Schools and home learners need a small two-wheeled robot kit that they can build, program and watch avoid obstacles on a smooth indoor floor. Pupils assemble the drive from its parts and work out its speed ratio as an exercise. The robot runs forward, turns away from what it detects, and gets a fresh battery without tools. Pupils will lean on it and hold its wheels while it runs. The boxed kit should stay under the 500 g postage step.

| Need | Target or limit |
|---|---|
| Volume | 3,000 kits a year |
| Cost | at most €30 a kit, with tooling spread over three years |
| Size | stands on an A5 sheet (210 x 148 mm), at most 85 mm high |
| Mass with battery | at most 370 g |
| Top speed | 0.6 to 0.9 m/s |
| Clearance under all that doesn't touch the floor | at least 3 mm |
| Detection | a wall ahead or to either side, from 100 mm |
| Sensor supply | at least 4.75 V, also at starts on a part-used battery |
| Driving per battery | at least 20 minutes |
| Hand load | 20 N down on the middle of the frame, or back on a sensor |
| Wheel held still under power | no damage |

It must take these stocked items:
- 9 V battery 6LR61, up to 48.5 x 26.5 x 17.5 mm, 45 g
- controller module 43 x 18 mm, two rows of 15 pins at 2.54 mm, rows 15.24 mm apart, USB
- two proximity sensors, M18 x 1, 5 V, range set between 30 and 800 mm
- 130-size motors: 6 V, 11,000 rpm, 0.15 A free, 1.2 A stalled

Drive units and wheels must interchange with common TT hobby gearmotors: 22.5 mm high, 18.5 mm between mounting faces; shaft 5.5 mm with flats 3.7 mm apart, 25.8 mm from the motor end; two 3.2 mm holes 17.6 mm apart, 5 mm from that end; wheel 65 mm across, at most 28 mm wide.

---

**What the floor and the pupils ask**

I start with the speed. A 65 mm wheel turned directly by an 11,000 rpm motor would run at 37.4 m/s, so the speed band asks for a reduction between 42 and 62. I take 48:1. It is a whole number that pupils can check by counting teeth, and it gives 229 rpm and 0.78 m/s.

The worst load on the drive is a wheel held by hand. The motor's resistance is 6/1.2 = 5 ohm, so its constant is (6 − 0.75)/1,152 = 4.6 mNm/A. A full stall would give 1.05 A x 4.6 x 48 = 0.23 Nm before gear losses. The motor driver cuts off at 0.2 V over a 0.47 ohm resistor, so it holds each motor to 0.43 A, which leaves 0.28 x 4.6 x 48 = 0.06 Nm. I size the gears for 0.1 Nm.

**Two wheels and a sliding nose**

Two driven wheels at the rear steer by running at different speeds. The nose needs a third support. A swivelling castor swings round each time the robot backs away from a wall and kicks the nose sideways, and it is one more bought part. Two smooth plastic skids slide in any direction. Set 91 mm apart, they also keep the nose from rolling, which holds the sensors' aim. Four contacts on a stiff frame can rock on an uneven floor; I accept that on a smooth one.

To stand level, the robot would need skids reaching 18 mm below the deck. I let them reach 7 mm, and the deck leans forward 5.1 degrees. Each sensor is aimed 40 degrees outward, so its beam would dip 5.1 x cos 40 = 3.9 degrees. From 30 mm above the floor it would strike the floor after about 440 mm, well inside the 800 mm range. The sensor brackets therefore lean back 4 degrees.

The 40 degrees is a compromise. A beam pointing straight ahead passes inside the path of the wheels. At 40 degrees it crosses the line of the wheel's outer face about 23 mm ahead of the lens, and still meets a wall in front.

**Where the battery goes**

The battery is the largest loose block. On top of the controller it would bring the height to 90 mm, over the limit. Lengthwise behind the gearboxes, with its snap, it makes the robot 212 mm long, also over. Crosswise ahead of the motors it fits, but moving 45 g forward by 80 mm puts about 9% more of the weight on the skids, where it gives drag instead of grip.

Between the gearboxes there are 22 mm. The battery stands there on edge, in an ABS hood 20.9 mm wide at its foot. It slides in from behind, and two sprung hooks close after it. Thumbs spread them 1.55 mm each, without tools; that strains the arms by 1.5 x 1.2 x 1.55/17.4² = 0.9%, and ABS takes about 1.5% repeatedly. The carrier board sits above on 30 mm spacers, with its solder ends 1.3 mm over the hood's roof.

**48:1 inside the standard gearbox**

A worm would do it in one step, but a 48-tooth wheel of module 0.5 is 24 mm across in a box 22.5 mm high, and a worm would resist a pupil pushing the robot. I use four meshes on two axes: 26/8 x 36/9 x 27/18 x 32/13 = 48. The first is a crown gear, which turns the drive through 90 degrees from the motor. In each of the other three, the teeth add up to 45, so all share one centre distance. The idler runs loose on the output shaft; the crown and upper gears run on one 2 mm steel pin.

The last mesh is loaded most: 0.1 Nm at 8 mm radius is 12.5 N. On one tooth 2.5 mm wide, with a form factor of 0.25, that is 12.5/(2.5 x 0.5 x 0.25) = 40 MPa. Moist nylon yields at about 45 MPa, and the driver's limit leaves only 25 MPa, so moulded gears can carry a steady hold, and they suit the price better than cut metal ones. The jolt when a running wheel is grabbed must still be worked out. Acetal and nylon alternate along the train, so that no two gears in mesh are of the same material.

The gearbox is symmetrical about its mid-height. Turned over, the same unit serves the other side, so one case mould and one cover mould do for both. Case and cover are ABS with 1.4 mm walls, joined by two pressed pegs at the tail and two tapping screws at the motor end. A stretched TPU strap pulls the motor against the box, and the cradle's flats take its torque.

**Flat sheet for the frame**

A moulded tub could combine frame and brackets, but it needs a large tool to be paid off over 9,000 kits. The cost aim decides for laser-cut sheet, which needs none. One millimetre of steel over 13,600 mm² weighs 107 g against 49 g for 3 mm acrylic. It would bring the robot to 388 g, over the limit.

The 20 N hand load midway between axle and skids gives 20 x 126.5/4 = 632 Nmm. Across the 57 mm left beside the slots, 3 mm sheet sees 7.4 MPa. Two millimetres would see 16.6 MPa, more than I like in laser-cut acrylic. So the deck is 3 mm, and the motor and sensor brackets use the same thickness. Left sharp, the deck's inner corners ahead of the tyres would be the first place to crack. They are rounded to 3 mm, and the gap to the tyres stays 2.4 mm.

Flat tees come up through the deck and hold each gearbox on both faces. Two coupling spacers between the inner tees take a bolt from each side, and the deck stops the lower one from turning.

**Wheels and bought parts**

The rim is ABS, with five spokes and a hub whose ribs grip the shaft's flats by 0.1 mm, to be pushed on by hand. The tyre is a hollow natural rubber shell stretched over the rim. Motors, sensors, module, terminals, pins, spacers and screws are bought. So are the motor driver and the sensors' 5 V converter, which sit on the carrier board under the module. One size of screw, M3 x 8, serves both ends of the board's spacers.

**Order of assembly**

Press the pinion on the motor. Stand the pin in the case, add the gears and shaft, close the cover, slide the motor in and hook the strap. Push in the skids, raise the tees through the deck, and bolt the gearboxes between them. Fit the sensor brackets and sensors, with wave washers under the screw heads to spare the acrylic. Slide in the battery hood, whose ears go under the rear spacers. Add the soldered board, the module and the wires, then the wheels and last the battery.

**Check against the brief**

- Volume: met by choice of process; laser cutting, moulding and board assembly all suit 3,000 a year.
- Cost: not costed. Tool-free sheet parts and one gearbox for both sides serve it; twelve small moulds and the sensors' converter work against it. Quotes for parts and moulds, with the moulds spread over 9,000 kits, must add up to €30 a kit or less before release.
- Size: met, 183 x 124 x about 73 mm.
- Mass: met, 330 g. That leaves 170 g for the box and packing under the postage step; the boxed kit is still to be weighed.
- Speed: 0.78 m/s running free at 6 V; to be tested on the floor. The motor driver can pass on the battery's full 9 V, which would give about 1.2 m/s, over the limit. The module's program must therefore hold the drive to about two thirds on a fresh battery.
- Clearance: met, 4.2 mm under the lowest screw head.
- Detection: to be tested. At 100 mm ahead the beams are about 250 mm apart, so a chair leg dead ahead goes unseen.
- Sensor supply: met by calculation. Without a converter I estimate 4.7 V while both motors start on a part-used battery, and less as it runs down. The converter steps up as well as down, and from 2.7 to 11.8 V it gives at least 5 x 0.96 = 4.8 V. The module resets when its own supply falls to about 2.7 V, and its regulator needs about 1 V more than that from the battery, so on a failing battery the robot stops before the converter does.
- Driving time: to be tested. At 3 W I expect about half an hour.
- Hand load: not shown yet. I get 7.4 MPa in the deck and 12 MPa in the sensor bracket's foot, but the edges of the foot's screw holes see about twice that, and laser cutting leaves them prone to crazing. Either samples prove that they stand 25 MPa, or the bracket goes to 4 mm sheet.
- Wheel held still: to be tested. The teeth are sized above the limited torque; the driver's current limit, the jolt of a sudden grab, wear, and the tyre's grip on its rim are still to be proved.
- Stocked items: met. Battery (hood 17.9 x 26.9 mm inside), module (socket rows 15.24 mm apart), sensors (18.4 mm bores) and motors (20.2 mm seats) fit.
- Interchange: met on shaft, holes, section and wheel (65 x 27 mm). The gear pin's seat stands 2.25 mm proud on the wheel side, clear of the wheel.

Some weak spots stay open. The output shaft runs directly in ABS, and the acetal idler on the acetal shaft; both rely on grease, of a grade still to be chosen that doesn't crack ABS. Over the moulding scatter I estimate 6 to 125 N to push a wheel on. That is too wide a spread, so the hub needs closer tolerances or more spring before its mould is cut. The first samples must then show whether pupils can do it and whether the wheel stays on. The standard hole spacing leaves only 0.75 mm of plastic outside each mounting hole. The tail pegs bear on six flats, so the first covers need a look for cracks.

design.py (build123d, millimetres) builds the pieces and their assembly, and ends with product, the parts list, where each made piece names the folder of its shop programs. Its other words: bodies: what moves as one, the first standing still; joins: how the copies of a body hold; joints: a tree, each at 0 in the pose drawn; couples: gears, screws, belts and cables; rolls: how it runs on the floor; cables: drawn only; order: each copy with the way it comes from, and how far; show: about six seconds of the product at work; along: threaded on before the wire is fixed; yearly: how many are made in a year; spec: the ratings, loads, sizes and flows of such a product; tolerances: datums, sizes and fits that matter, by piece. Part 1 of 2:

FILE: design.py
"""Two-wheel obstacle-avoiding robot: acrylic chassis, two 48:1 gearmotors, a carrier board and two infrared sensors."""
import math
from functools import cache

from build123d import *


UP = (Align.CENTER, Align.CENTER, Align.MIN)
DOWN = (Align.CENTER, Align.CENTER, Align.MAX)
SIDES = {"right": -1, "left": 1}
DRAFT = 0.6
M3_HOLE = 3.2
PRESS, BEARING_PLAY, PLAY, CUT_PLAY, WASHER_T = 0.06, 0.1, 0.2, 0.4, 0.5

# Gearbox, to the outside sizes of the TT gearmotor. X runs from the output shaft to the motor, Z out to the wheel.
BOX_REAR, BOX_FRONT, BOX_HIGH, BOX_WIDE, BOX_WALL = -11.2, 25.8, 22.5, 18.5, 1.4
BOX_FACE = BOX_WIDE / 2
BOX_FLOOR = BOX_FACE - BOX_WALL
CRADLE_END, CRADLE_D, CRADLE_FLATS = 37, 22.3, 17.5
LUG_X, LUG_LONG, LUG_WIDE, LUG_HIGH = 30, 4.5, 5, 1.8
MOUNT_X, MOUNT_PITCH = 20.8, 17.6
MOUNT_HOLES = [(MOUNT_X, k * MOUNT_PITCH / 2) for k in (-1, 1)]
BOX_SCREWS, SCREW_SEAT = [(22.9, -4.9), (22.9, 4.9)], 7
PEGS, PEG_D, PEG_CRUSH = [(-8.7, -8.7), (-8.7, 8.7)], 1.4, 0.1  # pressed into hexagonal holes in the cover, they keep the tail shut
RIB_T, RIB_HIGH = 1.2, 5  # ribs in the case take the push that seats the wheel
MOTOR_X, MOTOR_D, MOTOR_FLATS, CAN_LONG, CAP_LONG, MOTOR_SHAFT = 25.9, 20, 15, 20, 5, 2  # 130 size motor
MOTOR_END, SHAFT_TIP = MOTOR_X + CAN_LONG + CAP_LONG, MOTOR_X - 9.5
MOTOR_BOSS, SHAFT_LONG, TAG_X, TAG_Y = 6, 38, 47, 6
KNURL_TEETH = 12  # under the pinion
STRAP_T, STRAP_WIDE, STRAP_EYE, STRAP_TIP, STRAP_RING = 1, 10, 11.5, 27.3, 16.4
STRAP_STRETCH = 0.5  # the strap is so much shorter than its seat, and pulls the motor home

# Gears, greased: 26/8 x 36/9 x 27/18 x 32/13 = 48
MODULE, PRESSURE_ANGLE, DEDENDUM, BACKLASH = 0.5, 20, 1.35, 0.1
AXLE_PLAY = 0.16  # of the output shaft in case, cover and idler, where shaft and bore are both moulded
MOTOR_TEETH, CROWN_TEETH, CROWN_PINION, IDLER_TEETH, IDLER_PINION, UPPER_TEETH, UPPER_PINION, OUTPUT_TEETH = 8, 26, 9, 36, 18, 27, 13, 32
SHIFT = {MOTOR_TEETH: 0.35, CROWN_PINION: 0.35, IDLER_TEETH: -0.35, UPPER_PINION: 0.25, OUTPUT_TEETH: -0.25}
ADDENDUM = {MOTOR_TEETH: 0.9, CROWN_PINION: 0.9}  # all others are full; these two would end in a point
PIN_X = MODULE * (CROWN_PINION + IDLER_TEETH) / 2 - AXLE_PLAY / 2  # set close, since the teeth push the gears apart through their play
PIN_D, PIN_LONG, PIN_Z = 2, 18, -7.8
CROWN_Z, IDLER_Z, UPPER_Z, OUTPUT_Z, STACK_TOP, FLOAT = -5.2, -1.1, 3.1, 5, 7.5, 0.15
THRUST_GAP = 0.05  # crown and idler run on the case's bosses
CROWN_WEB, GEAR_FACE, PINION_FACE, PINION_HUB, PINION_LONG, PINION_CAP = 1.2, 1.6, 3.5, 4, 5.5, 0.8
CROWN_TOOTH = [(6.2, 0.17, 0.47), (6.8, 0.15, 0.67), (7.5, 0.08, 0.84)]  # radius, and half the thickness there at tip and root
AXLE_D, AXLE_FLATS, AXLE_SHOULDER, AXLE_END = 5.5, 3.7, 10, 18.5  # TT output shaft; the wheel is pushed on by hand
JOURNAL_D = 4  # the shaft's inner end is flush with the case, beside the battery

# Wheel. Z runs outward from the middle of the tyre.
WHEEL_D, TYRE_WIDE, TRACK = 65, 27, 97
TYRE_STRETCH = 0.5  # the beads are 2% smaller than their seats
RIM_D, RIM_FACE, FLANGE_IN, BEAD_R, BEAD_IN = 53.5, 13, 11.6, 24.5, 9.6
SPOKES, SPOKE_FACE, SPOKE_BACK, SPOKE_END, SPOKE_TIP, SPOKE_TAPER, DIMPLE_R = 5, 12, 6.4, 21.2, 5.8, 11, 14.4
BOWL_R, BOWL_Z, HUB_D, SPOKE_POCKET = 8.8, 7.8, 8.6, 4
HUB_GRIP, HUB_PLAY, HUB_RIB_R, HUB_RIB_PITCH = 0.1, 0.1, 2, 2  # two ribs grip each flat of the shaft, and the hub springs oval
TREAD_BLOCKS, GROOVE, TREAD_DEEP, TREAD_SKEW, RING_GROOVES = 44, 0.7, 0.6, 2.2, (-8, -3.7, 0, 3.7, 8)

# Chassis. The origin is the middle of the axle, the nose points to -Y.
SHEET = 3
DECK = -BOX_HIGH / 2
UNDER = DECK - SHEET
TIE_LONG, TIE_FLATS = 16, 4.75  # two tapped spacers tie the gearmotors together; the deck keeps the lower one from turning
BOX_X = TIE_LONG / 2 + SHEET + BOX_FACE
HALF_WIDE = 54
WAIST, CORNER_R, INNER_R, NOSE_R = 32.5, 10, 3, 8
TAIL_Y = 38
WING_REAR, WING_FRONT, NOSE_REAR, NOSE_SIDE, NOSE_TIP = -33, -62, -102, -137.5, -145
SLOT_X, SLOT_YS, SLOT_LONG, SLOT_WIDE = 11.6, (-55.5, -93.5), 25, 4
CROSS_SLOT, SPARE_HOLES, WIRE_HOLE, WIRE_HOLE_D = (7.5, -113.5), [(9, -74), (20, -116)], (8, -34), 9
TEE_WIDE, TEE_TOP, TEE_HEAD, TEE_HEAD_HIGH = 9.8, 13.5, 19, 4
TEE_SLOT_R = 0.4
SKID_X, SKID_Y, SKID_D, SKID_WALL, SKID_PROUD = 45.5, -126.5, 13, 0.9, 3
SKID_FLANGE, FLANGE_D, DOME_D = 1, 15, 12
NIB, NIB_WIDE = 0.3, 2  # two nibs, fore and aft, catch over the deck
SKID_CENTRE = UNDER - SKID_FLANGE
LEAN = math.degrees(math.asin((WHEEL_D - DOME_D) / 2 / math.hypot(SKID_Y, SKID_CENTRE)) - math.atan2(-SKID_CENTRE, -SKID_Y))

# Sensors, M18 x 1. X runs under the beam, from where the bracket's front face meets the deck.
SENSOR_AT, SENSOR_HIGH, SENSOR_AIM = (34.3, -128.2), 20.5, 40
SENSOR_TILT = 4  # the upright leans back by as much as the nose dips, so that the beam lies level
BARREL_D, BARREL_PITCH, BARREL_FRONT, BARREL_LONG, LENS_LONG, SENSOR_CAP, GROMMET_LONG = 18, 1, 11.5, 47, 2.5, 1.8, 7
NUT_D, NUT_AF, NUT_GRIP, NUT_HIGH, NUT_RIBS = 24.5, 21.5, 4, 8.2, 60
BRACKET_WIDE, FOOT_LONG, BEND_R, BRACKET_BORE = 27, 16.5, 3, 18.4
FOOT_HOLES = [(-11, -7), (-11, 7)]

# Battery (PP3, 9 V) and its clip, between the gearboxes
CELL_THICK, CELL_HIGH, CELL_LONG, CELL_STUDS, STUD_PITCH, CELL_Y = 17.5, 26.5, 46.4, 2.1, 12.7, -13.5  # IEC 6LR61, largest size
CLIP_WALL, CLIP_IN, CLIP_ROOF = 1.2, (CELL_THICK + CUT_PLAY) / 2, CELL_HIGH + CUT_PLAY
ARM_Y, ARM_HIGH, HOOK_Y, HOOK_LONG, HOOK_BEVEL = 15.5, 10, CELL_Y + CELL_LONG, 6, 5
HOOK_IN, MOUTH = 7.2, 11  # half widths: the hooks catch cells from 15.5 thick, and their ramps find one that starts 2 aside
EAR_T, EAR_WIDE, EAR_Y = 2 * WASHER_T, 8, 10.5
LEAD_D, TROUGH_Y, TROUGH_LONG, TROUGH_DEEP = 1.6, 10, 16, 3.6

# Carrier board
BOARD_WIDE, BOARD_LONG, BOARD_Y, BOARD_T, BOARD_R = 51, 80, -11.7, 1.6, 10
POST_X, POST_Y, SPARE_Y, POST_HIGH = 20.3, 20.3, -44.2, 30
POST_SCREW = 8  # one length of screw serves both ends of the spacers
POSTS = [(-POST_X, POST_Y), (POST_X, POST_Y), (0, -27)]  # the spacers, and the place of the middle one
BOARD_HOLES = POSTS + [(-POST_X, SPARE_Y), (POST_X, SPARE_Y)]
BOARD_Z = DECK + EAR_T + POST_HIGH
BOARD_TOP = BOARD_Z + BOARD_T
GRID, WAY, POWER_WAY, LEAD = 2.54, 3.5, 5, 3.2
MIDDLE_Y, ROW_X, HEADER_X, FRONT_Y, MOTOR_TERMINAL_X = -10.5, 20, 12.5, -43.2, 12.8
TERMINAL_DEEP, TERMINAL_HIGH, POWER_HIGH, CAGE_Z, CAGE_HIGH, ENTRY_Z = 7, 9, 10.4, 0.5, 3.9, 2.4
NANO_WIDE, NANO_LONG, NANO_ROWS, SOCKET_HIGH, HEADER_HIGH = 17.8, 43.2, 15.24, 9, 2.5  # Nano module, 2 x 15 pins
NANO_Z = SOCKET_HIGH + HEADER_HIGH
NANO_TOP = NANO_Z + BOARD_T
CHIP_Y, RESET_Y, LAMPS_Y, USB_Y, ISP_Y = 7, -3, -11.5, 19, -19
DRIVER_Y, SENSE_X, SENSE_Y = -19, 2.5, -14  # motor driver and its sense resistors, under the module


def row(count, pitch, y=0):
    return [((k - (count - 1) / 2) * pitch, y) for k in range(count)]


# Leaded parts: their pins in the order of their numbers, and the drill for them
LEADS = {
    "Sensor terminal": (row(12, WAY), 1.2), "Motor terminal": (row(2, WAY), 1.2), "Power terminal": (row(2, POWER_WAY), 1.3),
    "Sensor header": (row(3, GRID), 1), "Motor header": (row(2, GRID), 1), "Socket strip": (row(15, GRID), 1),
    "Capacitor": (row(2, 2.5), 0.8), "Disc capacitor": (row(2, 2.5), 0.8), "Lamp": (row(2, GRID), 0.9),
    "Start button": (row(2, 4.5, 3.25) + row(2, 4.5, -3.25), 1.1), "Remote receiver": (row(3, GRID, -5.8), 0.8),
    "Mode switch": ([(-3.81, 1.27), (-3.81, -1.27), (3.81, -1.27), (3.81, 1.27)], 0.8),
    "Power switch": (row(3, GRID), 0.9), "Resistor": (row(2, 3 * GRID), 0.8),
    "Converter": (row(4, GRID, -3), 1),
}
PORT_YS = [MIDDLE_Y + y for y, _ in row(4, 3 * WAY)]
# Reference: piece, x, y, angle
PARTS = {
    "J1": ("Power terminal", 0, FRONT_Y, 0),
    "J2": ("Motor terminal", -MOTOR_TERMINAL_X, FRONT_Y, 0), "J3": ("Motor terminal", MOTOR_TERMINAL_X, FRONT_Y, 0),
    "J4": ("Sensor terminal", -ROW_X, MIDDLE_Y, -90), "J5": ("Sensor terminal", ROW_X, MIDDLE_Y, 90),
    "J6": ("Motor header", -HEADER_X, -37.2, 0), "J7": ("Motor header", HEADER_X, -37.2, 0),
    **{f"J{8 + k}": ("Sensor header", -HEADER_X, y, -90) for k, y in enumerate(PORT_YS[::-1])},
    **{f"J{12 + k}": ("Sensor header", HEADER_X, y, 90) for k, y in enumerate(PORT_YS)},
    "X1": ("Socket strip", NANO_ROWS / 2, MIDDLE_Y, 90), "X2": ("Socket strip", -NANO_ROWS / 2, MIDDLE_Y, -90),
    "C1": ("Capacitor", -ROW_X, -35.4, 0), "C2": ("Capacitor", ROW_X, -35.4, 180),
    "C3": ("Disc capacitor", -15.1, 0, 90), "C4": ("Disc capacitor", -15.1, -21, 90),
    "D1": ("Lamp", -7.15, -45.5, 90), "D2": ("Lamp", 7.15, -45.5, 90), "D3": ("Lamp", -21.3, 13, 0),
    "SW1": ("Start button", -11, 21, 0), "U2": ("Remote receiver", -4.9, 21, 0), "SW2": ("Mode switch", 3.2, 20.4, 0),
    "R1": ("Resistor", -11.5, -33, 0), "R2": ("Resistor", 11.5, -33, 180),
    "SW3": ("Power switch", 12, 20.4, 90),
    "U3": ("Converter", 0, 0, 90),
}


def pins_of(ref):
    piece, x, y, angle = PARTS[ref]
    return [(Pos(x, y) * Rot(Z=angle) * Pos(*pin)).position for pin in LEADS[piece][0]]


def double_d(diameter, flats):
    with BuildSketch() as section:
        Circle(diameter / 2)
        Rectangle(diameter + 1, flats, mode=Mode.INTERSECT)
    return section.sketch


def cored_hole(diameter, depth, way):
    """Cuts the hole that a drafted pin leaves, upward (way 1) or downward (-1); the diameter is that of its far end."""
    r = diameter / 2
    Cone(r + depth * math.tan(math.radians(DRAFT)), r, depth, rotation=(90 - 90 * way, 0, 0), align=UP, mode=Mode.SUBTRACT)


def across(x):
    """The plane square to X at x, with its own x along Y."""
    return Plane.YZ.offset(x)


# ---------------------------------------------------------------- frame

def sensor_frame(side):
    return Pos(side * SENSOR_AT[0], SENSOR_AT[1]) * Rot(Z=side * SENSOR_AIM - 90)


def tee_openings():
    """A slot inside and a notch outside of a gearbox, with X outward from its middle."""
    with BuildSketch() as openings:
        for x, wide in ((-BOX_FACE - SHEET / 2, SHEET + CUT_PLAY), (BOX_FACE + SHEET, 2 * SHEET + CUT_PLAY)):
            with Locations((x, 0)):
                RectangleRounded(wide, TEE_WIDE + PLAY, TEE_SLOT_R)
    return openings.sketch


def make_chassis():
    with BuildPart() as chassis:
        with BuildSketch() as plan:
            with BuildLine():
                edge = [(WAIST, TAIL_Y), (WAIST, WING_REAR), (HALF_WIDE, WING_REAR), (HALF_WIDE, WING_FRONT), (WAIST, WING_FRONT),
                        (WAIST, NOSE_REAR), (HALF_WIDE, NOSE_REAR), (HALF_WIDE, NOSE_SIDE)]
                Polyline(*[(-x, y) for x, y in edge[::-1]], *edge)
                ThreePointArc(edge[-1], (0, NOSE_TIP), (-HALF_WIDE, NOSE_SIDE))
            make_face()
            fillet([v for v in plan.vertices() if round(v.Y) in (TAIL_Y, WING_FRONT, NOSE_REAR)], CORNER_R)
            fillet([v for v in plan.vertices() if round(v.Y) == WING_REAR and abs(v.X) < HALF_WIDE - 1], INNER_R)  # ahead of the tyres
            fillet(plan.vertices().group_by(Axis.Y)[0], NOSE_R)
            for side in SIDES.values():
                with Locations(Pos(side * BOX_X, -MOUNT_X) * Rot(Z=90 - 90 * side)):
                    add(tee_openings(), mode=Mode.SUBTRACT)
                with Locations([(side * SLOT_X, y) for y in SLOT_YS]):
                    SlotOverall(SLOT_LONG, SLOT_WIDE, rotation=90, mode=Mode.SUBTRACT)
                with Locations((side * CROSS_SLOT[0], CROSS_SLOT[1])):
                    SlotOverall(9, M3_HOLE, mode=Mode.SUBTRACT)
                with Locations((side * WIRE_HOLE[0], WIRE_HOLE[1])):
                    Circle(WIRE_HOLE_D / 2, mode=Mode.SUBTRACT)
                with Locations((side * SKID_X, SKID_Y)):
                    Circle((SKID_D + PLAY) / 2, mode=Mode.SUBTRACT)
                with Locations([sensor_frame(side) * Pos(*hole) for hole in FOOT_HOLES] + [Pos(side * x, y) for x, y in SPARE_HOLES]):
                    Circle(M3_HOLE / 2, mode=Mode.SUBTRACT)
            with Locations(POSTS):
                Circle(M3_HOLE / 2, mode=Mode.SUBTRACT)
        extrude(amount=SHEET)
    return chassis.part


def make_motor_bracket():
    """A tee: its head lies under the chassis, its stem is bolted to the gearbox."""
    with BuildPart() as tee:
        with BuildSketch() as plan:
            with Locations((0, UNDER)):
                Rectangle(TEE_WIDE, TEE_TOP - UNDER, align=(Align.CENTER, Align.MIN))
                Rectangle(TEE_HEAD, TEE_HEAD_HIGH, align=(Align.CENTER, Align.MAX))
            levels = plan.vertices().group_by(Axis.Y)
            fillet(levels[0] + levels[-1], 1)
            with GridLocations(0, MOUNT_PITCH, 1, 2):
                Circle(M3_HOLE / 2, mode=Mode.SUBTRACT)
        extrude(amount=SHEET / 2, both=True)
    return tee.part


def upright():
    """The front face of the sensor bracket, with its origin in the bore."""
    return Plane(Rot(Y=-SENSOR_TILT) * Pos(Z=SENSOR_HIGH) * across(0).location)


def make_sensor_bracket():
    top = upright().offset(-SHEET / 2).origin
    corner = top.X + (top.Z - SHEET / 2) * math.tan(math.radians(SENSOR_TILT))
    with BuildPart() as bracket:
        with BuildSketch(Plane.XZ):
            with BuildLine():
                FilletPolyline((-FOOT_LONG, SHEET / 2), (corner, SHEET / 2), (top.X, top.Z), radius=BEND_R + SHEET / 2)
            trace(line_width=SHEET)
        extrude(amount=BRACKET_WIDE / 2, both=True)
        with BuildSketch(upright()):
            Circle(BRACKET_WIDE / 2)
            Rectangle(BRACKET_WIDE, BRACKET_WIDE, align=(Align.CENTER, Align.MAX), mode=Mode.SUBTRACT)
        extrude(amount=-SHEET)
        with Locations(upright()):
            Hole(BRACKET_BORE / 2)
        with Locations(FOOT_HOLES):
            Hole(M3_HOLE / 2)
    return bracket.part


def make_skid():
    """A soft cup that is pushed up through the chassis; the origin is the centre of its dome."""
    r, dome, deck = SKID_D / 2, DOME_D / 2, SKID_FLANGE + SHEET
    top, hollow = deck + SKID_PROUD, dome - SKID_WALL
    with BuildPart() as skid:
        with BuildSketch(Plane.XZ):
            with BuildLine():
                RadiusArc((0, -dome), (dome, 0), -dome)
                Polyline((dome, 0), (FLANGE_D / 2, 0), (FLANGE_D / 2, SKID_FLANGE), (r, SKID_FLANGE), (r, top - 0.5), (r - 0.2, top),
                         (r - SKID_WALL + 0.1, top), (r - SKID_WALL, SKID_FLANGE), (hollow, 0))
                RadiusArc((hollow, 0), (0, -hollow), hollow)
                Line((0, -hollow), (0, -dome))
            make_face()
        revolve()
        with BuildSketch(Plane.XZ):
            catch = r + PLAY / 2 + NIB
            Polygon((r - 0.3, deck + PLAY), (catch, deck + PLAY), (catch, deck + PLAY + 0.3), (r - 0.3, top), align=None)
            mirror(about=Plane.YZ)
        extrude(amount=NIB_WIDE / 2, both=True)
    return skid.part


def cell_room(length):
    """The inside of the battery clip, from its front wall."""
    with BuildPart() as room:
        with BuildSketch(Plane.XY.offset(CLIP_ROOF)), Locations((0, CELL_Y - CUT_PLAY)):
            Rectangle(2 * CLIP_IN, length, align=(Align.CENTER, Align.MIN))
        extrude(amount=-CLIP_ROOF, taper=-DRAFT)
    return room.part


def under_arms():
    """What is cut from the clip's side walls to leave two tapered arms."""
    with BuildPart() as cut:
        with BuildSketch(Plane.YZ):
            Polygon((ARM_Y, 0), (HOOK_Y + 1, 0), (HOOK_Y + 1, CLIP_ROOF - ARM_HIGH), (HOOK_Y - 1, CLIP_ROOF - ARM_HIGH), (ARM_Y + 0.1, EAR_T + 1), align=None)
        extrude(amount=MOUTH, both=True)
    return cut.part


def make_battery_clip():
    """A hood over the battery, which slides in on the deck from behind until two hooks close after it."""
    out, top, front = CLIP_IN + CLIP_WALL, CLIP_ROOF + CLIP_WALL, CELL_Y - CUT_PLAY - CLIP_WALL
    with BuildPart() as clip:
        with BuildSketch(Plane.XY.offset(top)), Locations((0, front)):
            Rectangle(2 * out, HOOK_Y + 0.2 - front, align=(Align.CENTER, Align.MIN))
        extrude(amount=-top, taper=-DRAFT)
        with BuildSketch():  # ears, under the rear spacers
            Polygon((CLIP_IN, EAR_Y), (POST_X - 4, EAR_Y), (POST_X + 3, POST_Y - 2), (POST_X - 2.5, POST_Y + 2.8), (MOUTH, ARM_Y - 0.1), (CLIP_IN, ARM_Y - 0.1), align=None)
            with Locations(POSTS[1]):
                Circle(EAR_WIDE / 2)
                Circle(M3_HOLE / 2, mode=Mode.SUBTRACT)
            mirror(about=Plane.YZ)
        extrude(amount=EAR_T)
        add(cell_room(2 * CELL_LONG), mode=Mode.SUBTRACT)
        add(under_arms(), mode=Mode.SUBTRACT)
        with BuildSketch(Plane.XY.offset(CLIP_ROOF)):  # frees the arms from the roof
            with Locations((0, ARM_Y)):
                Rectangle(2 * CLIP_IN, CELL_LONG, align=(Align.CENTER, Align.MIN))
                Rectangle(2 * CLIP_IN - 2, HOOK_Y - 2 - ARM_Y, align=(Align.CENTER, Align.MIN), mode=Mode.SUBTRACT)
        extrude(amount=CLIP_WALL, mode=Mode.SUBTRACT)
        with BuildSketch(Plane.YZ), Locations((HOOK_Y - 2, CLIP_ROOF)):  # lead-in under the roof
            Polygon((-3, 0), (0, 0), (0, 0.7), align=None)
        extrude(amount=CLIP_IN - 0.5, both=True, mode=Mode.SUBTRACT)
        with BuildSketch(Plane.XY.offset(top)):  # hooks, with ramps that are also their thumb tabs
            with Locations((0, HOOK_Y)):
                Polygon((HOOK_IN, 0), (out + 0.3, 0), (out + 0.3, 2.5), (MOUTH + 1, HOOK_LONG - 0.7), (MOUTH, HOOK_LONG), (HOOK_IN, 0.7), align=None)
            mirror(about=Plane.YZ)
        extrude(amount=-CLIP_WALL - ARM_HIGH, taper=DRAFT)
        with BuildSketch(Plane.YZ), Locations((HOOK_Y + HOOK_LONG, top)):
            Polygon((-HOOK_BEVEL, 0), (0, -HOOK_BEVEL), (0, 0), align=None)
        extrude(amount=2 * MOUTH, both=True, mode=Mode.SUBTRACT)
        with BuildSketch(Plane.XZ.offset(-TROUGH_Y)), Locations((out, 0)):  # a trough that pinches the two leads, outside the battery's way
            floor = top - TROUGH_DEEP
            Polygon((0, floor), (0, 0), (0.3, 0), (0.55, floor - 1), (LEAD_D + 1.1, floor - 1), (LEAD_D + 1, top), (LEAD_D + 0.05, top), (LEAD_D, floor), align=None)
        extrude(amount=TROUGH_LONG)
    return clip.part

# ---------------------------------------------------------------- wheel

def spoke_star():
    root = SPOKE_TIP / 2 + SPOKE_END * math.tan(math.radians(SPOKE_TAPER))
    with BuildSketch() as star:
        with PolarLocations(0, SPOKES):
            Polygon((0, -root), (SPOKE_END, -SPOKE_TIP / 2), (SPOKE_END, SPOKE_TIP / 2), (0, root), align=None)
        fillet([v for v in star.vertices() if math.hypot(v.X, v.Y) < DIMPLE_R], 3.5)
    return star.sketch


def spoke_pockets():
    with BuildSketch() as pockets:  # the spokes are cored from behind
        with PolarLocations(DIMPLE_R + 0.4, SPOKES):
            Trapezoid(6, 8.4, 90 - SPOKE_TAPER, rotation=-90)
    return pockets.sketch

def make_rim():
    r, hub_end = RIM_D / 2, BOX_X + AXLE_SHOULDER - TRACK / 2
    socket = AXLE_END - AXLE_SHOULDER + 0.1
    with BuildPart() as rim:
        with BuildSketch(Plane.XY.offset(SPOKE_BACK)):
            add(spoke_star())
        extrude(amount=SPOKE_FACE - SPOKE_BACK, taper=2)
        with BuildSketch(Plane.XY.offset(SPOKE_BACK)):
            add(spoke_pockets())
        extrude(amount=SPOKE_POCKET, taper=2, mode=Mode.SUBTRACT)
        with BuildSketch(Plane.XZ):  # bowl
            with BuildLine():
                ThreePointArc((HUB_D / 2, BOWL_Z), (7.4, 9.2), (BOWL_R, SPOKE_FACE))
                Polyline((BOWL_R, SPOKE_FACE), (0, SPOKE_FACE), (0, BOWL_Z + 1), (HUB_D / 2 - 0.2, BOWL_Z + 1), (HUB_D / 2, BOWL_Z))
            make_face()
        revolve(mode=Mode.SUBTRACT)
        with PolarLocations(DIMPLE_R, SPOKES), Locations((0, 0, SPOKE_FACE)):
            Hole(0.7, 0.4)
        with BuildSketch(Plane.XZ) as barrel:  # barrel, bead seats and flanges
            Polygon((22.8, RIM_FACE), (22.4, 12.1), (21, 11.2), (20.4, 9), (20.3, SPOKE_BACK), (20.6, -8.3), (23, -10.2), (23.2, -RIM_FACE),
                    (r, -RIM_FACE), (r, -FLANGE_IN - 0.1), (BEAD_R, -FLANGE_IN), (BEAD_R, -BEAD_IN), (22, -7.4),
                    (22, 7.4), (BEAD_R, BEAD_IN), (BEAD_R, FLANGE_IN), (r, FLANGE_IN + 0.1), (r, RIM_FACE), align=None)
            fillet([v for v in barrel.vertices().group_by(Axis.X)[-1] if abs(v.Y) > FLANGE_IN + 1], 0.8)
        revolve()
        with Locations((0, 0, hub_end)):
            Cone(HUB_D / 2 - 0.25, HUB_D / 2, SPOKE_BACK - hub_end, align=UP)
            Cone(1.8, 1.5, BOWL_Z - 0.5 - hub_end, align=UP, mode=Mode.SUBTRACT)
        with BuildSketch(Plane.XY.offset(hub_end)):
            add(double_d(AXLE_D + HUB_PLAY, AXLE_FLATS + HUB_PLAY))
            with GridLocations(HUB_RIB_PITCH, AXLE_FLATS - HUB_GRIP + 2 * HUB_RIB_R, 2, 2):
                Circle(HUB_RIB_R, mode=Mode.SUBTRACT)
        extrude(amount=socket, mode=Mode.SUBTRACT)
        with BuildSketch(Plane.XY.offset(hub_end)):  # lead-in
            add(double_d(AXLE_D + 0.3, AXLE_FLATS + 0.3))
        extrude(amount=3, taper=4, mode=Mode.SUBTRACT)
    return rim.part


def mirrored_section(*half):
    """A section of the wheel from the points (r, z) of its outer half."""
    with BuildSketch() as section:
        Polygon(*[(r, -z) for r, z in half[::-1]], *half, align=None)
    return section.sketch


def make_tyre():
    r, side, floor = WHEEL_D / 2, TYRE_WIDE / 2, WHEEL_D / 2 - TREAD_DEEP
    inner, outer = RING_GROOVES[-2:]
    lip = RIM_D / 2 - TYRE_STRETCH  # the side walls close on the rim's flanges
    with BuildPart() as groove:  # one S-shaped cross groove
        with BuildSketch(across(r - 3.8)):
            path = [(-TREAD_SKEW, -side - 1), (-TREAD_SKEW, -outer), (TREAD_SKEW, outer), (TREAD_SKEW, side + 1)]
            Polygon(*[(y + GROOVE, z) for y, z in path], *path[::-1], align=None)
        extrude(amount=5)
        with BuildSketch(Plane.XZ.rotated((0, 0, 180))):
            add(mirrored_section((floor, inner), (floor - 0.45, 10.3), (floor - 1.4, 12), (r - 3.5, side + 0.1), (20, side + 0.1)))
        revolve(mode=Mode.SUBTRACT)
    with BuildPart() as tyre:
        with BuildSketch(Plane.XZ) as section:
            add(mirrored_section((r, inner), (r - 0.6, side), (lip + 0.9, side), (lip, RIM_FACE - 0.4), (lip, FLANGE_IN),
                          (BEAD_R - TYRE_STRETCH, FLANGE_IN)))
            fillet([v for v in section.vertices() if v.X > r - 1 and abs(v.Y) > outer], 4)
            add(mirrored_section((r - 2.4, 9.4), (r - 3.6, 10.9), (r - 4.8, 10.9), (BEAD_R + 1.4, BEAD_IN), (20, BEAD_IN)), mode=Mode.SUBTRACT)
            with Locations([(floor - 0.1 - abs(z) / 40, z) for z in RING_GROOVES]):
                Rectangle(2, GROOVE, align=(Align.MIN, Align.CENTER), mode=Mode.SUBTRACT)
        revolve()
    return tyre.part - PolarLocations(0, TREAD_BLOCKS, 180 / TREAD_BLOCKS) * groove.part


# ---------------------------------------------------------------- gearbox

def motor_seat(length):
    """The room for the motor's can, from the end wall of the gearbox."""
    with BuildPart() as seat:
        with BuildSketch(across(BOX_FRONT)):
            add(double_d(MOTOR_D + PLAY, MOTOR_FLATS + PLAY))
        extrude(amount=length)
        split(bisect_by=across(BOX_FRONT).rotated((0, DRAFT, 0)))
    return seat.part


@cache
def half_shell():
    """What case and cover share, from the joint face up."""
    with BuildPart() as shell:
        with BuildSketch(across(BOX_FRONT - 1)):
            add(double_d(CRADLE_D, CRADLE_FLATS))
        extrude(amount=CRADLE_END - BOX_FRONT + 2)
        split(bisect_by=Plane.XY)
        split(bisect_by=across(CRADLE_END).rotated((0, -DRAFT, 0)), keep=Keep.BOTTOM)
        with BuildSketch() as plan:
            with Locations((BOX_REAR, 0)):
                Rectangle(BOX_FRONT - BOX_REAR, BOX_HIGH, align=(Align.MIN, Align.CENTER))
            fillet(plan.vertices().group_by(Axis.X)[0], 4)
        extrude(amount=BOX_FACE, taper=DRAFT)
        with BuildSketch() as room:
            side = BOX_HIGH / 2 - BOX_WALL
            edge = [(BOX_REAR + BOX_WALL, side), (18.2, side), (18.2, 6.9), (20, 5.8)]
            Polygon(*[(x, -y) for x, y in edge], *edge[::-1], align=None)
            fillet(room.vertices().group_by(Axis.X)[0], 8.5)
        extrude(amount=BOX_FLOOR, taper=DRAFT, mode=Mode.SUBTRACT)
        with BuildSketch(), Locations((BOX_FRONT - BOX_WALL, 0)):  # room for the pinion's hub
            Rectangle(6, MOTOR_BOSS, align=(Align.MAX, Align.CENTER))
        extrude(amount=6, taper=DRAFT, mode=Mode.SUBTRACT)
        add(motor_seat(15), mode=Mode.SUBTRACT)
        with Locations(across(BOX_FRONT)):
            Cylinder((MOTOR_BOSS + BEARING_PLAY) / 2, 3.6, mode=Mode.SUBTRACT)  # centres the motor by its bearing boss
        with BuildSketch(Plane.XZ):  # lug for the strap, with a ramp
            with Locations((LUG_X, CRADLE_FLATS / 2)):
                Polygon((0, 0), (LUG_LONG, 0), (LUG_LONG - 3, LUG_HIGH), (0, LUG_HIGH), align=None)
        extrude(amount=LUG_WIDE / 2, both=True)
        with BuildSketch():  # tail eye
            with Locations((BOX_REAR - 2.3, 0)):
                RectangleRounded(5.6, 5.4, 0.4)
                Circle(1.3, mode=Mode.SUBTRACT)
        extrude(amount=BOX_WALL)
        with Locations(MOUNT_HOLES):
            cored_hole(M3_HOLE, BOX_FACE, 1)
        with Locations([(BOX_FRONT - 1.7, y) for _, y in MOUNT_HOLES]):  # cores out the corners
            cored_hole(1.3, BOX_FLOOR - 0.5, 1)
    return shell.part


def journal(play=0):
    """The inner part of the output shaft; the bores that run on it have the same draft."""
    r, length = (JOURNAL_D + play) / 2, OUTPUT_Z + BOX_FACE
    with BuildPart() as cone, Locations((0, 0, OUTPUT_Z)):
        Cone(r - length * math.tan(math.radians(DRAFT)), r, length, align=DOWN)
    return cone.part


def make_gearbox_case():
    with BuildPart() as case:
        add(half_shell().mirror(Plane.XY))
        with BuildSketch(Plane.XY.offset(-BOX_FLOOR)):
            with PolarLocations(0, 3, 90, 270):
                Rectangle(BOX_HIGH / 2 - BOX_WALL / 2, RIB_T, align=(Align.MIN, Align.CENTER))
        extrude(amount=RIB_HIGH, taper=DRAFT)
        with Locations((0, 0, -BOX_FLOOR)):
            Cone(3.25, 3.15, BOX_FLOOR + IDLER_Z - THRUST_GAP, align=UP)
            with Locations((PIN_X, 0)):
                Cylinder(2.3, BOX_FLOOR + CROWN_Z - THRUST_GAP, align=UP)
        add(journal(AXLE_PLAY), mode=Mode.SUBTRACT)
        with Locations((PIN_X, 0)):
            Hole(PIN_D / 2, -PIN_Z)  # the pin is captive between this blind seat and the cover's
        with Locations(BOX_SCREWS):
            cored_hole(1.55, 6.5, -1)
        with Locations(PEGS):
            Cylinder(PEG_D / 2, 2.2, align=UP)
        chamfer(case.edges().group_by(Axis.Z)[-1], 0.2)
    return case.part


def make_gearbox_cover():
    pin_top = PIN_Z + PIN_LONG + FLOAT
    with BuildPart() as cover:
        add(half_shell())
        with Locations((0, 0, STACK_TOP + FLOAT)):
            Cylinder(4, 1, align=UP)
            with Locations((PIN_X, 0)):
                Cylinder(2.1, pin_top + 1 - STACK_TOP, align=UP)
        Hole((AXLE_D + AXLE_PLAY) / 2)
        with Locations((PIN_X, 0)):
            Cylinder(PIN_D / 2, pin_top, align=UP, mode=Mode.SUBTRACT)
        with Locations(BOX_SCREWS):
            cored_hole(2.1, SCREW_SEAT, 1)
            with Locations((0, 0, BOX_FACE)):
                cored_hole(4, BOX_FACE - SCREW_SEAT, -1)
        with BuildSketch(), Locations(PEGS):
            RegularPolygon((PEG_D - PEG_CRUSH) / 2, 6, major_radius=False)
        extrude(amount=2.6, mode=Mode.SUBTRACT)
    return cover.part


def gear(teeth, tooth_at):
    """An involute outline with round roots, and one tooth at that angle."""
    shift, pressure, step = SHIFT.get(teeth, 0), math.radians(PRESSURE_ANGLE), 360 / teeth
    pitch = MODULE * teeth / 2
    base, root, tip = pitch * math.cos(pressure), pitch + MODULE * (shift - DEDENDUM), pitch + MODULE * (shift + ADDENDUM.get(teeth, 1))
    thick = MODULE * (math.pi / 2 + 2 * shift * math.tan(pressure)) - BACKLASH / 2

    def flank(r, side, turn):
        roll = math.acos(min(base / r, 1))
        angle = thick / (2 * pitch) + math.tan(pressure) - pressure - math.tan(roll) + roll
        return Vector(r, 0).rotate(Axis.Z, turn + side * math.degrees(angle))

    with BuildSketch() as outline:
        with BuildLine():
            for turn in (tooth_at + k * step for k in range(teeth)):
                for side in (-1, 1):
                    ThreePointArc(*[flank(r, side, turn) for r in (base, (base + tip) / 2, tip)])
                Line(flank(tip, -1, turn), flank(tip, 1, turn))
                ThreePointArc(flank(base, 1, turn), Vector(root, 0).rotate(Axis.Z, turn + step / 2), flank(base, -1, turn + step))
        make_face()
    return outline.sketch


def make_motor_pinion():
    """Z runs along the motor's shaft, from its tip; the floor of the blind bore sets the depth."""
    with BuildPart() as pinion:
        with BuildSketch(Plane.XY.offset(-PINION_CAP)):
            add(gear(MOTOR_TEETH, -90))
        extrude(amount=PINION_CAP + PINION_FACE)
        with Locations((0, 0, PINION_FACE)):
            Cylinder(PINION_HUB / 2, PINION_LONG - PINION_FACE, align=UP)
        Cylinder((MOTOR_SHAFT - PRESS) / 2, PINION_LONG, align=UP, mode=Mode.SUBTRACT)
        chamfer(pinion.edges().group_by(Axis.Z)[-1].sort_by(SortBy.RADIUS)[0], 0.3)
    return pinion.part


def make_crown_gear():
    """A face gear: its teeth lean the more, the further out they meet the pinion."""
    inner, outer = CROWN_TOOTH[0][0] - 0.1, CROWN_TOOTH[-1][0] + 0.1
    root, tip = -2.8, -1.65
    with BuildPart() as tooth:
        for r, thin, thick in CROWN_TOOTH:
            with BuildSketch(across(r)):
                Polygon((-thick, root), (thick, root), (thin, tip), (-thin, tip), align=None)
        loft(ruled=True)
    with BuildPart() as crown:
        with Locations((0, 0, CROWN_Z)):
            Cylinder(outer, root - CROWN_Z, align=UP)
        with Locations((0, 0, CROWN_Z + CROWN_WEB)):
            Cylinder(inner, 3, align=UP, mode=Mode.SUBTRACT)
        with PolarLocations(0, CROWN_TEETH, 180 / CROWN_TEETH):
            add(tooth.part)
        with Locations((0, 0, CROWN_Z)):
            Cone(3.05, 2.95, IDLER_Z - 0.5 - CROWN_Z, align=UP)
            Cone(1.75, 1.68, UPPER_Z - FLOAT - CROWN_Z, align=UP)
        with BuildSketch(Plane.XY.offset(IDLER_Z - 0.5)):
            add(gear(CROWN_PINION, 180))
        extrude(amount=GEAR_FACE + 1)
        Hole((PIN_D + BEARING_PLAY) / 2)
    return crown.part


def compound_gear(wheel, pinion, bottom, top, bore):
    with BuildPart() as gears:
        with BuildSketch(Plane.XY.offset(bottom)):
            add(wheel)
        extrude(amount=GEAR_FACE)
        with BuildSketch(Plane.XY.offset(bottom + GEAR_FACE)):
            add(pinion)
        extrude(amount=top - bottom - GEAR_FACE)
        add(bore, mode=Mode.SUBTRACT)
    return gears.part


def make_idler_gear():
    return compound_gear(gear(IDLER_TEETH, 180 / IDLER_TEETH), gear(IDLER_PINION, 0), IDLER_Z, OUTPUT_Z - FLOAT, journal(AXLE_PLAY))


def make_upper_gear():
    return compound_gear(gear(UPPER_TEETH, 180 + 180 / UPPER_TEETH), gear(UPPER_PINION, 180), UPPER_Z, STACK_TOP, make_pin(PIN_D + BEARING_PLAY, PIN_LONG))


def make_output_shaft():
    with BuildPart() as shaft:
        with BuildSketch(Plane.XY.offset(OUTPUT_Z)):
            add(gear(OUTPUT_TEETH, 180 / OUTPUT_TEETH))
        extrude(amount=STACK_TOP - OUTPUT_Z)
        add(journal())
        with Locations((0, 0, OUTPUT_Z)):
            Cylinder(AXLE_D / 2, AXLE_SHOULDER - OUTPUT_Z, align=UP)
        with BuildSketch(Plane.XY.offset(AXLE_SHOULDER)):
            add(double_d(AXLE_D, AXLE_FLATS))
        extrude(amount=AXLE_END - AXLE_SHOULDER)
        chamfer(shaft.edges().group_by(Axis.Z)[-1], 0.3)
        with Locations((0, 0, AXLE_END)):
            cored_hole(1.6, AXLE_END - STACK_TOP, -1)
    return shaft.part


def cap_boss(play=0):
    return double_d(10 + play, 8.4 + play)


def strap_line(more):
    """The strap seen along Y: its inner face, or that much further out."""
    flat, cap = CRADLE_FLATS / 2 + more, MOTOR_FLATS / 2 + more
    half = [(STRAP_TIP, flat + 0.15), (CRADLE_END + 0.5, flat + 0.03), (MOTOR_END + more * 0.9, cap + 0.1)]
    with BuildSketch() as outline:
        Polygon(*[(x, -z) for x, z in half], *([(MOTOR_END + more, 0)] if more else []), *half[::-1], align=None)
        fillet([v for v in outline.vertices() if v.X > MOTOR_END - 1 and abs(v.Y) > 1], 2 + more)
    return outline.sketch


def make_motor_strap():
    with BuildPart() as strap:
        with BuildSketch(Plane.XZ):
            add(strap_line(STRAP_T))
            add(strap_line(0), mode=Mode.SUBTRACT)
        extrude(amount=STRAP_RING, both=True)
        with BuildSketch(across(MOTOR_END - 8)):  # the ring round the motor's rear boss
            Rectangle(40, 40)
            Rectangle(STRAP_WIDE, 30, mode=Mode.SUBTRACT)
            Circle(STRAP_RING / 2, mode=Mode.SUBTRACT)
            add(cap_boss(0.4))
        extrude(amount=10, mode=Mode.SUBTRACT)
        with BuildSketch(Plane.XY) as legs:  # wider round the windows
            half = [(STRAP_TIP, STRAP_EYE / 2), (CRADLE_END - 0.5, STRAP_EYE / 2), (CRADLE_END + 2, STRAP_WIDE / 2), (MOTOR_END - 6, STRAP_WIDE / 2),
                    (MOTOR_END - 4, STRAP_RING), (MOTOR_END + 2, STRAP_RING)]
            Polygon(*[(x, -y) for x, y in half], *half[::-1], align=None)
            fillet(legs.vertices().group_by(Axis.X)[0], 1.5)
        extrude(amount=CRADLE_FLATS, both=True, mode=Mode.INTERSECT)
        with Locations((LUG_X + STRAP_STRETCH, 0)):
            Box(LUG_LONG, LUG_WIDE + 0.6, 30, align=(Align.MIN, Align.CENTER, Align.CENTER), mode=Mode.SUBTRACT)
    return strap.part


# ---------------------------------------------------------------- bought: motor, sensor, battery, fasteners

def make_motor_can():
    with BuildPart() as can:
        with BuildSketch(across(MOTOR_X)):
            add(double_d(MOTOR_D, MOTOR_FLATS))
        extrude(amount=CAN_LONG)
        with Locations(across(MOTOR_X)):
            Cylinder(MOTOR_BOSS / 2, 1.6, align=DOWN)
        with Locations((MOTOR_X + CAN_LONG, 0)), GridLocations(0, MOTOR_D - 1.2, 1, 2):  # tabs, bent into the cap
            Box(1.8, 0.8, 2.5, align=(Align.MIN, Align.CENTER, Align.CENTER))
        with Locations(across(MOTOR_END)):
            Hole((MOTOR_SHAFT + 0.06) / 2)
    return can.part


def make_motor_cap():
    with BuildPart() as cap:
        with BuildSketch(across(MOTOR_END - CAP_LONG)):
            add(double_d(MOTOR_D, MOTOR_FLATS))
        extrude(amount=CAP_LONG)
        fillet(cap.edges().group_by(Axis.X)[-1], 2.2)
        with Locations([(MOTOR_END, k * MOTOR_D / 2) for k in (-1, 1)]):
            Box(2 * CAP_LONG, 3.6, 4.5, mode=Mode.SUBTRACT)  # recesses for the can's tabs
        with BuildSketch(across(MOTOR_END)):
            add(cap_boss())
        extrude(amount=2.2)
        fillet(cap.edges().group_by(Axis.X)[-1], 0.5)
        with Locations(across(MOTOR_END)):
            Hole((MOTOR_SHAFT + 0.06) / 2)
    return cap.part


def make_motor_tag():
    with BuildPart() as tag:
        Box(1.6, 0.3, 2.5, align=DOWN)
        with Locations(Plane.XZ * Pos(0, -1.7)):
            Hole(0.4)
    return tag.part


def make_pin(diameter, length):
    with BuildPart() as pin:
        Cylinder(diameter / 2, length, align=UP)
        chamfer(pin.edges().filter_by(GeomType.CIRCLE), 0.2)
    return pin.part


def make_motor_shaft():
    with BuildPart() as shaft:
        add(make_pin(MOTOR_SHAFT, SHAFT_LONG))
        with BuildSketch():  # straight knurl
            with PolarLocations(MOTOR_SHAFT / 2, KNURL_TEETH):
                Rectangle(0.2, 0.2, rotation=45)
        extrude(amount=PINION_LONG, mode=Mode.SUBTRACT)
    return shaft.part


def make_sensor_barrel():
    """Z runs along the beam, from the front of the barrel."""
    r = BARREL_D / 2
    ridges = [(r - 0.11 * (k % 2), -k * BARREL_PITCH / 2) for k in range(6, 2 * BARREL_LONG)]
    with BuildPart() as barrel:
        with BuildSketch(Plane.XZ):
            Polygon((0, 0), (r - 0.3, 0), (r, -0.3), *ridges, (r, -BARREL_LONG), (0, -BARREL_LONG), align=None)
        revolve()
    return barrel.part


def make_sensor_lens():
    with BuildPart() as lens:
        Cylinder(8.4, LENS_LONG, align=UP)
        fillet(lens.edges().sort_by(Axis.Z)[-1], 0.4)
        with Locations((0, 0, LENS_LONG)):
            Hole(7.2, 0.3)
        with BuildSketch(Plane.XY.offset(LENS_LONG)):  # windows of emitter and receiver
            with GridLocations(6.8, 0, 2, 1):
                RectangleRounded(6, 7, 2.6)
        extrude(amount=-1.4, mode=Mode.SUBTRACT)
        with GridLocations(6.8, 0, 2, 1), Locations((0, 0, 1)):
            Sphere(5, arc_size1=55, align=UP)
    return lens.part


def make_sensor_cap():
    with BuildPart() as cap:
        Cylinder(8.6, SENSOR_CAP, align=DOWN)
        with Locations((0, 0, -SENSOR_CAP)):
            Cone(3.2, 3.6, GROMMET_LONG, align=DOWN)
            with Locations((0, 5.6)):  # indicator
                Cylinder(1.8, 1, align=DOWN)
                with Locations((0, 0, -1)):
                    Sphere(1.8, arc_size2=0, align=DOWN)
            with Locations((0, -5.8)):  # range trimmer
                Cylinder(1.5, 0.6, align=DOWN)
                Box(0.6, 3, 2, mode=Mode.SUBTRACT)
    return cap.part


def make_sensor_nut():
    with BuildPart() as nut:
        with BuildSketch():
            RegularPolygon(NUT_AF / 2, 6, major_radius=False, rotation=30)
        extrude(amount=NUT_HIGH)
        with BuildSketch(Plane.XZ):
            Polygon((0, 0), (11.8, 0), (11.8, NUT_HIGH - 1), (10.6, NUT_HIGH), (0, NUT_HIGH), align=None)
        revolve(mode=Mode.INTERSECT)
        with BuildSketch():
            Circle(NUT_D / 2)
            with PolarLocations(NUT_D / 2, NUT_RIBS):
                Rectangle(0.55, 0.55, rotation=45, mode=Mode.SUBTRACT)
        extrude(amount=NUT_GRIP)
        Hole(BARREL_D / 2)
    return nut.part


def make_battery():
    with BuildPart() as cell:
        with BuildSketch():
            RectangleRounded(CELL_THICK, CELL_HIGH, 2.2)
        extrude(amount=CELL_LONG)
        chamfer(cell.edges().group_by(Axis.Z)[0], 0.6)
        with GridLocations(0, STUD_PITCH, 1, 2), Locations((0, 0, CELL_LONG)):
            Cylinder(2.9, CELL_STUDS, align=UP)
    return cell.part


def make_battery_snap():
    with BuildPart() as snap:
        with BuildSketch(Plane.XY.offset(CELL_STUDS)):
            SlotOverall(25, 12.5, rotation=90)
        extrude(amount=2)
        with GridLocations(0, STUD_PITCH, 1, 2), Locations((0, 0, CELL_STUDS)):
            Cylinder(4, CELL_STUDS - PLAY, align=DOWN)
            Cylinder(2.88, CELL_STUDS, align=DOWN, mode=Mode.SUBTRACT)
    return snap.part


def make_screw(diameter, length, head, high, point=0.35):
    with BuildPart() as screw:
        Cylinder(head / 2, high, align=UP)
        fillet(screw.edges().sort_by(Axis.Z)[-1], high / 2)
        with Locations((0, 0, high)), PolarLocations(0, 2, angular_range=180):
            Box(head / 2, diameter / 5, high, mode=Mode.SUBTRACT)
        Cylinder(diameter / 2, length, align=DOWN)
        chamfer(screw.edges().sort_by(Axis.Z)[0], point)
    return screw.part


def make_motor_bolt():
    # M3 x 30 with a button head, low enough to clear the rim
    with BuildPart() as bolt:
        Cylinder(2.85, 1.65, align=UP)
        fillet(bolt.edges().sort_by(Axis.Z)[-1], 1.4)
        with BuildSketch(Plane.XY.offset(0.5)):
            RegularPolygon(1, 6, major_radius=False)
        extrude(amount=2, mode=Mode.SUBTRACT)
        Cylinder(1.5, 30, align=DOWN)
        chamfer(bolt.edges().sort_by(Axis.Z)[0], 0.35)
    return bolt.part

def make_hexagon(flats, high):
    """An M3 nut or spacer."""
    with BuildPart() as nut:
        with BuildSketch():
            RegularPolygon(flats / 2, 6, major_radius=False)
        extrude(amount=high)
        with BuildSketch(Plane.XZ):
            r = flats / 2
            Polygon((1.5, 0), (r, 0), (r + 0.6, 0.35), (r + 0.6, high - 0.35), (r, high), (1.5, high), align=None)
        revolve(mode=Mode.INTERSECT)
    return nut.part


def make_washer():
    """A plain washer, or a wave washer pressed flat."""
    with BuildPart() as washer:
        Cylinder(3.5, WASHER_T, align=UP)
        Hole(M3_HOLE / 2)
    return washer.part

# ---------------------------------------------------------------- carrier board and its bought parts

def make_carrier_board():
    with BuildPart() as board:
        with BuildSketch():
            with Locations((0, BOARD_Y)):
                RectangleRounded(BOARD_WIDE, BOARD_LONG, BOARD_R)
            with Locations(BOARD_HOLES):
                Circle(M3_HOLE / 2, mode=Mode.SUBTRACT)
            for ref, (piece, *_) in PARTS.items():
                with Locations(pins_of(ref)):
                    Circle(LEADS[piece][1] / 2, mode=Mode.SUBTRACT)
        extrude(amount=BOARD_T)
    return board.part


def add_leads(piece, above=0.5):
    """Adds the leads of a part, which pass through the board."""
    pins, drill = LEADS[piece]
    with Locations([(x, y, -LEAD) for x, y in pins]):
        Cylinder(drill / 2 - 0.15, LEAD + above, align=UP)


def make_terminal(piece, pitch, high):
    """The body of a screw terminal; the wires enter from -Y."""
    ways, deep = LEADS[piece][0], TERMINAL_DEEP / 2
    with BuildPart() as body:
        with BuildSketch(Plane.YZ):
            Polygon((-deep, 0), (deep, 0), (deep, 0.58 * high), (pitch / 2 + 0.2, high), (-pitch / 2 - 0.2, high), (-deep, 0.58 * high), align=None)
        extrude(amount=len(ways) * pitch / 2, both=True)
        with Locations(ways):
            Hole(0.45)
            with Locations((0, -1, CAGE_Z)):
                Box(pitch - 0.9, TERMINAL_DEEP - 1.6, CAGE_HIGH, align=UP, mode=Mode.SUBTRACT)
            with Locations((0, 0, CAGE_Z + CAGE_HIGH)):
                Cylinder(pitch / 2 - 0.4, high, align=UP, mode=Mode.SUBTRACT)
        if pitch == POWER_WAY:
            with Locations((0, 0, high)):  # a groove between the poles
                Box(0.3, TERMINAL_DEEP, 0.8, mode=Mode.SUBTRACT)
    return body.part


def make_clamp(pitch):
    """Cage, screw and solder pin of one way of a terminal."""
    with BuildPart() as clamp:
        with Locations((0, 0, CAGE_Z)):
            Box(pitch - 0.9, 3.4, CAGE_HIGH, align=UP)
            Cylinder(0.45, LEAD + CAGE_Z, align=DOWN)
        with Locations(Plane.XZ * Pos(0, ENTRY_Z)):
            Hole(0.9)
        with Locations((0, 0, CAGE_Z + CAGE_HIGH)):
            Cylinder(pitch / 2 - 0.5, 1.8, align=UP)
            with Locations((0, 0, 1.8)):
                Box(0.5, pitch, 1.2, mode=Mode.SUBTRACT)
    return clamp.part


def make_header(columns, rows=1):
    with BuildPart() as header:
        with BuildSketch():
            with GridLocations(GRID, GRID, columns, rows):
                RectangleRounded(GRID + 0.1, GRID + 0.1, 0.6)
                Rectangle(0.6, 0.6, mode=Mode.SUBTRACT)
        extrude(amount=HEADER_HIGH)
    return header.part


def make_header_pin(below, above):
    with BuildPart() as pin:
        with Locations((0, 0, -below)):
            Box(0.64, 0.64, below + above, align=UP)
        chamfer(pin.edges().group_by(Axis.Z)[-1], 0.2)
    return pin.part


def make_socket_strip():
    pins = LEADS["Socket strip"][0]
    with BuildPart() as strip:
        Box(len(pins) * GRID + 0.5, GRID, SOCKET_HIGH, align=UP)
        with Locations([(x, y, SOCKET_HIGH) for x, y in pins]):
            Box(0.62, 0.62, 6.5, align=DOWN, mode=Mode.SUBTRACT)
        with GridLocations(len(pins) * GRID + 0.5, 0, 2, 1):  # the open cells where it was cut to length
            Box(0.8, 1.2, SOCKET_HIGH - 1.5, align=UP, mode=Mode.SUBTRACT)
        add_leads("Socket strip")
    return strip.part


def make_capacitor():
    with BuildPart() as can:
        Cylinder(3.15, 8, align=UP)
        fillet(can.edges().filter_by(GeomType.CIRCLE), 0.6)
        with Locations((0, 0, 1.6)):
            Torus(3.5, 0.6, mode=Mode.SUBTRACT)
        with Locations((0, 0, 8)):
            Hole(2.3, 0.3)
        add_leads("Capacitor")
    return can.part


def make_capacitor_top():
    with BuildPart() as top:
        Cylinder(2.3, 0.2, align=UP)
    return top.part


def make_disc_capacitor():
    with BuildPart() as disc:
        with Locations(Plane.XZ * Pos(0, 2.2)):
            Cylinder(2.2, 1.8)
        fillet(disc.edges().filter_by(GeomType.CIRCLE), 0.7)
        add_leads("Disc capacitor", 2)
    return disc.part


def make_lamp():
    with BuildPart() as lamp:
        Cylinder(1.9, 1, align=UP)
        Cylinder(1.5, 5.3, align=UP)
        fillet(lamp.edges().sort_by(Axis.Z)[-1], 1.4)
        add_leads("Lamp")
    return lamp.part


def make_start_button():
    with BuildPart() as button:
        Box(6, 6, 3.3, align=UP)
        Cylinder(1.75, 5, align=UP)
        with GridLocations(4.2, 4.2, 2, 2):
            Cylinder(0.5, 3.9, align=UP)
        add_leads("Start button", 2)
    return button.part


def make_button_plate():
    with BuildPart() as plate:
        Box(6, 6, 0.3, align=UP)
        Hole(1.8)
        with GridLocations(4.2, 4.2, 2, 2):
            Hole(0.5)
    return plate.part


def make_remote_receiver():
    with BuildPart() as receiver:
        Box(5.4, 6.4, 3.4, align=UP)
        with Locations((0, 0.5, 3.2)):
            Sphere(2.1)
        with Locations([(x, y - 0.25, 1.5) for x, y in LEADS["Remote receiver"][0]]):
            Box(0.5, 3.3, 0.4, align=(Align.CENTER, Align.MIN, Align.CENTER))
        add_leads("Remote receiver", 1.5)
    return receiver.part


def make_mode_switch():
    with BuildPart() as switch:
        Box(9.8, 7.2, 6, align=UP)
        with GridLocations(0, GRID, 1, 2), Locations((0, 0, 6)):
            Box(4, 1.6, 2, mode=Mode.SUBTRACT)
            with Locations((1, 0, -0.3)):
                Box(1.6, 1.4, 1.6)
        add_leads("Mode switch")
    return switch.part


def make_power_switch():
    with BuildPart() as switch:
        Box(10, 2.5, 5, align=UP)
        with Locations((0, 0, 5)):
            Box(4.2, 1.4, 1, mode=Mode.SUBTRACT)
            with Locations((-1, 0, -0.5)):
                Box(2, 1.2, 2.5, align=UP)
        add_leads("Power switch")
    return switch.part


def make_resistor():
    with BuildPart() as resistor:
        with Locations(across(0) * Pos(0, 1.1)):
            Cylinder(1.1, 5.8)
            fillet(resistor.edges().filter_by(GeomType.CIRCLE), 0.7)
            Cylinder(0.2, 3 * GRID)
        add_leads("Resistor", 1.4)
    return resistor.part


def make_converter():
    """The sensors' 5 V supply: a small board with its coil, on a pin strip."""
    with BuildPart() as converter:
        with Locations((0, 0, HEADER_HIGH)):
            Box(12, 9, 1, align=UP)
        with Locations((0, 1, HEADER_HIGH)):
            Box(4, 4, 3, align=UP)
        with Locations((0, -3, 0)):
            Box(4 * GRID, GRID, HEADER_HIGH, align=UP)
        add_leads("Converter")
    return converter.part


def make_motor_driver():
    with BuildPart() as driver:
        Box(4.4, 5, 1.1, align=UP)
        with GridLocations(0, 0.65, 1, 8):
            Box(6.4, 0.25, 0.5, align=UP)
    return driver.part


def make_sense_resistor():
    with BuildPart() as resistor:
        Box(3.2, 1.6, 0.6, align=UP)
    return resistor.part


NANO_PINS = [(k * NANO_ROWS / 2, y) for k in (-1, 1) for y, _ in row(15, GRID)]
ISP_PINS = row(3, GRID, ISP_Y - GRID / 2) + row(3, GRID, ISP_Y + GRID / 2)


def make_module_board():
    with BuildPart() as board:
        Box(NANO_WIDE, NANO_LONG, BOARD_T, align=UP)
        with GridLocations(NANO_ROWS, 16 * GRID, 2, 2):
            Hole(0.8)
        with Locations(NANO_PINS):
            Box(0.64, 0.64, 5, mode=Mode.SUBTRACT)
    return board.part
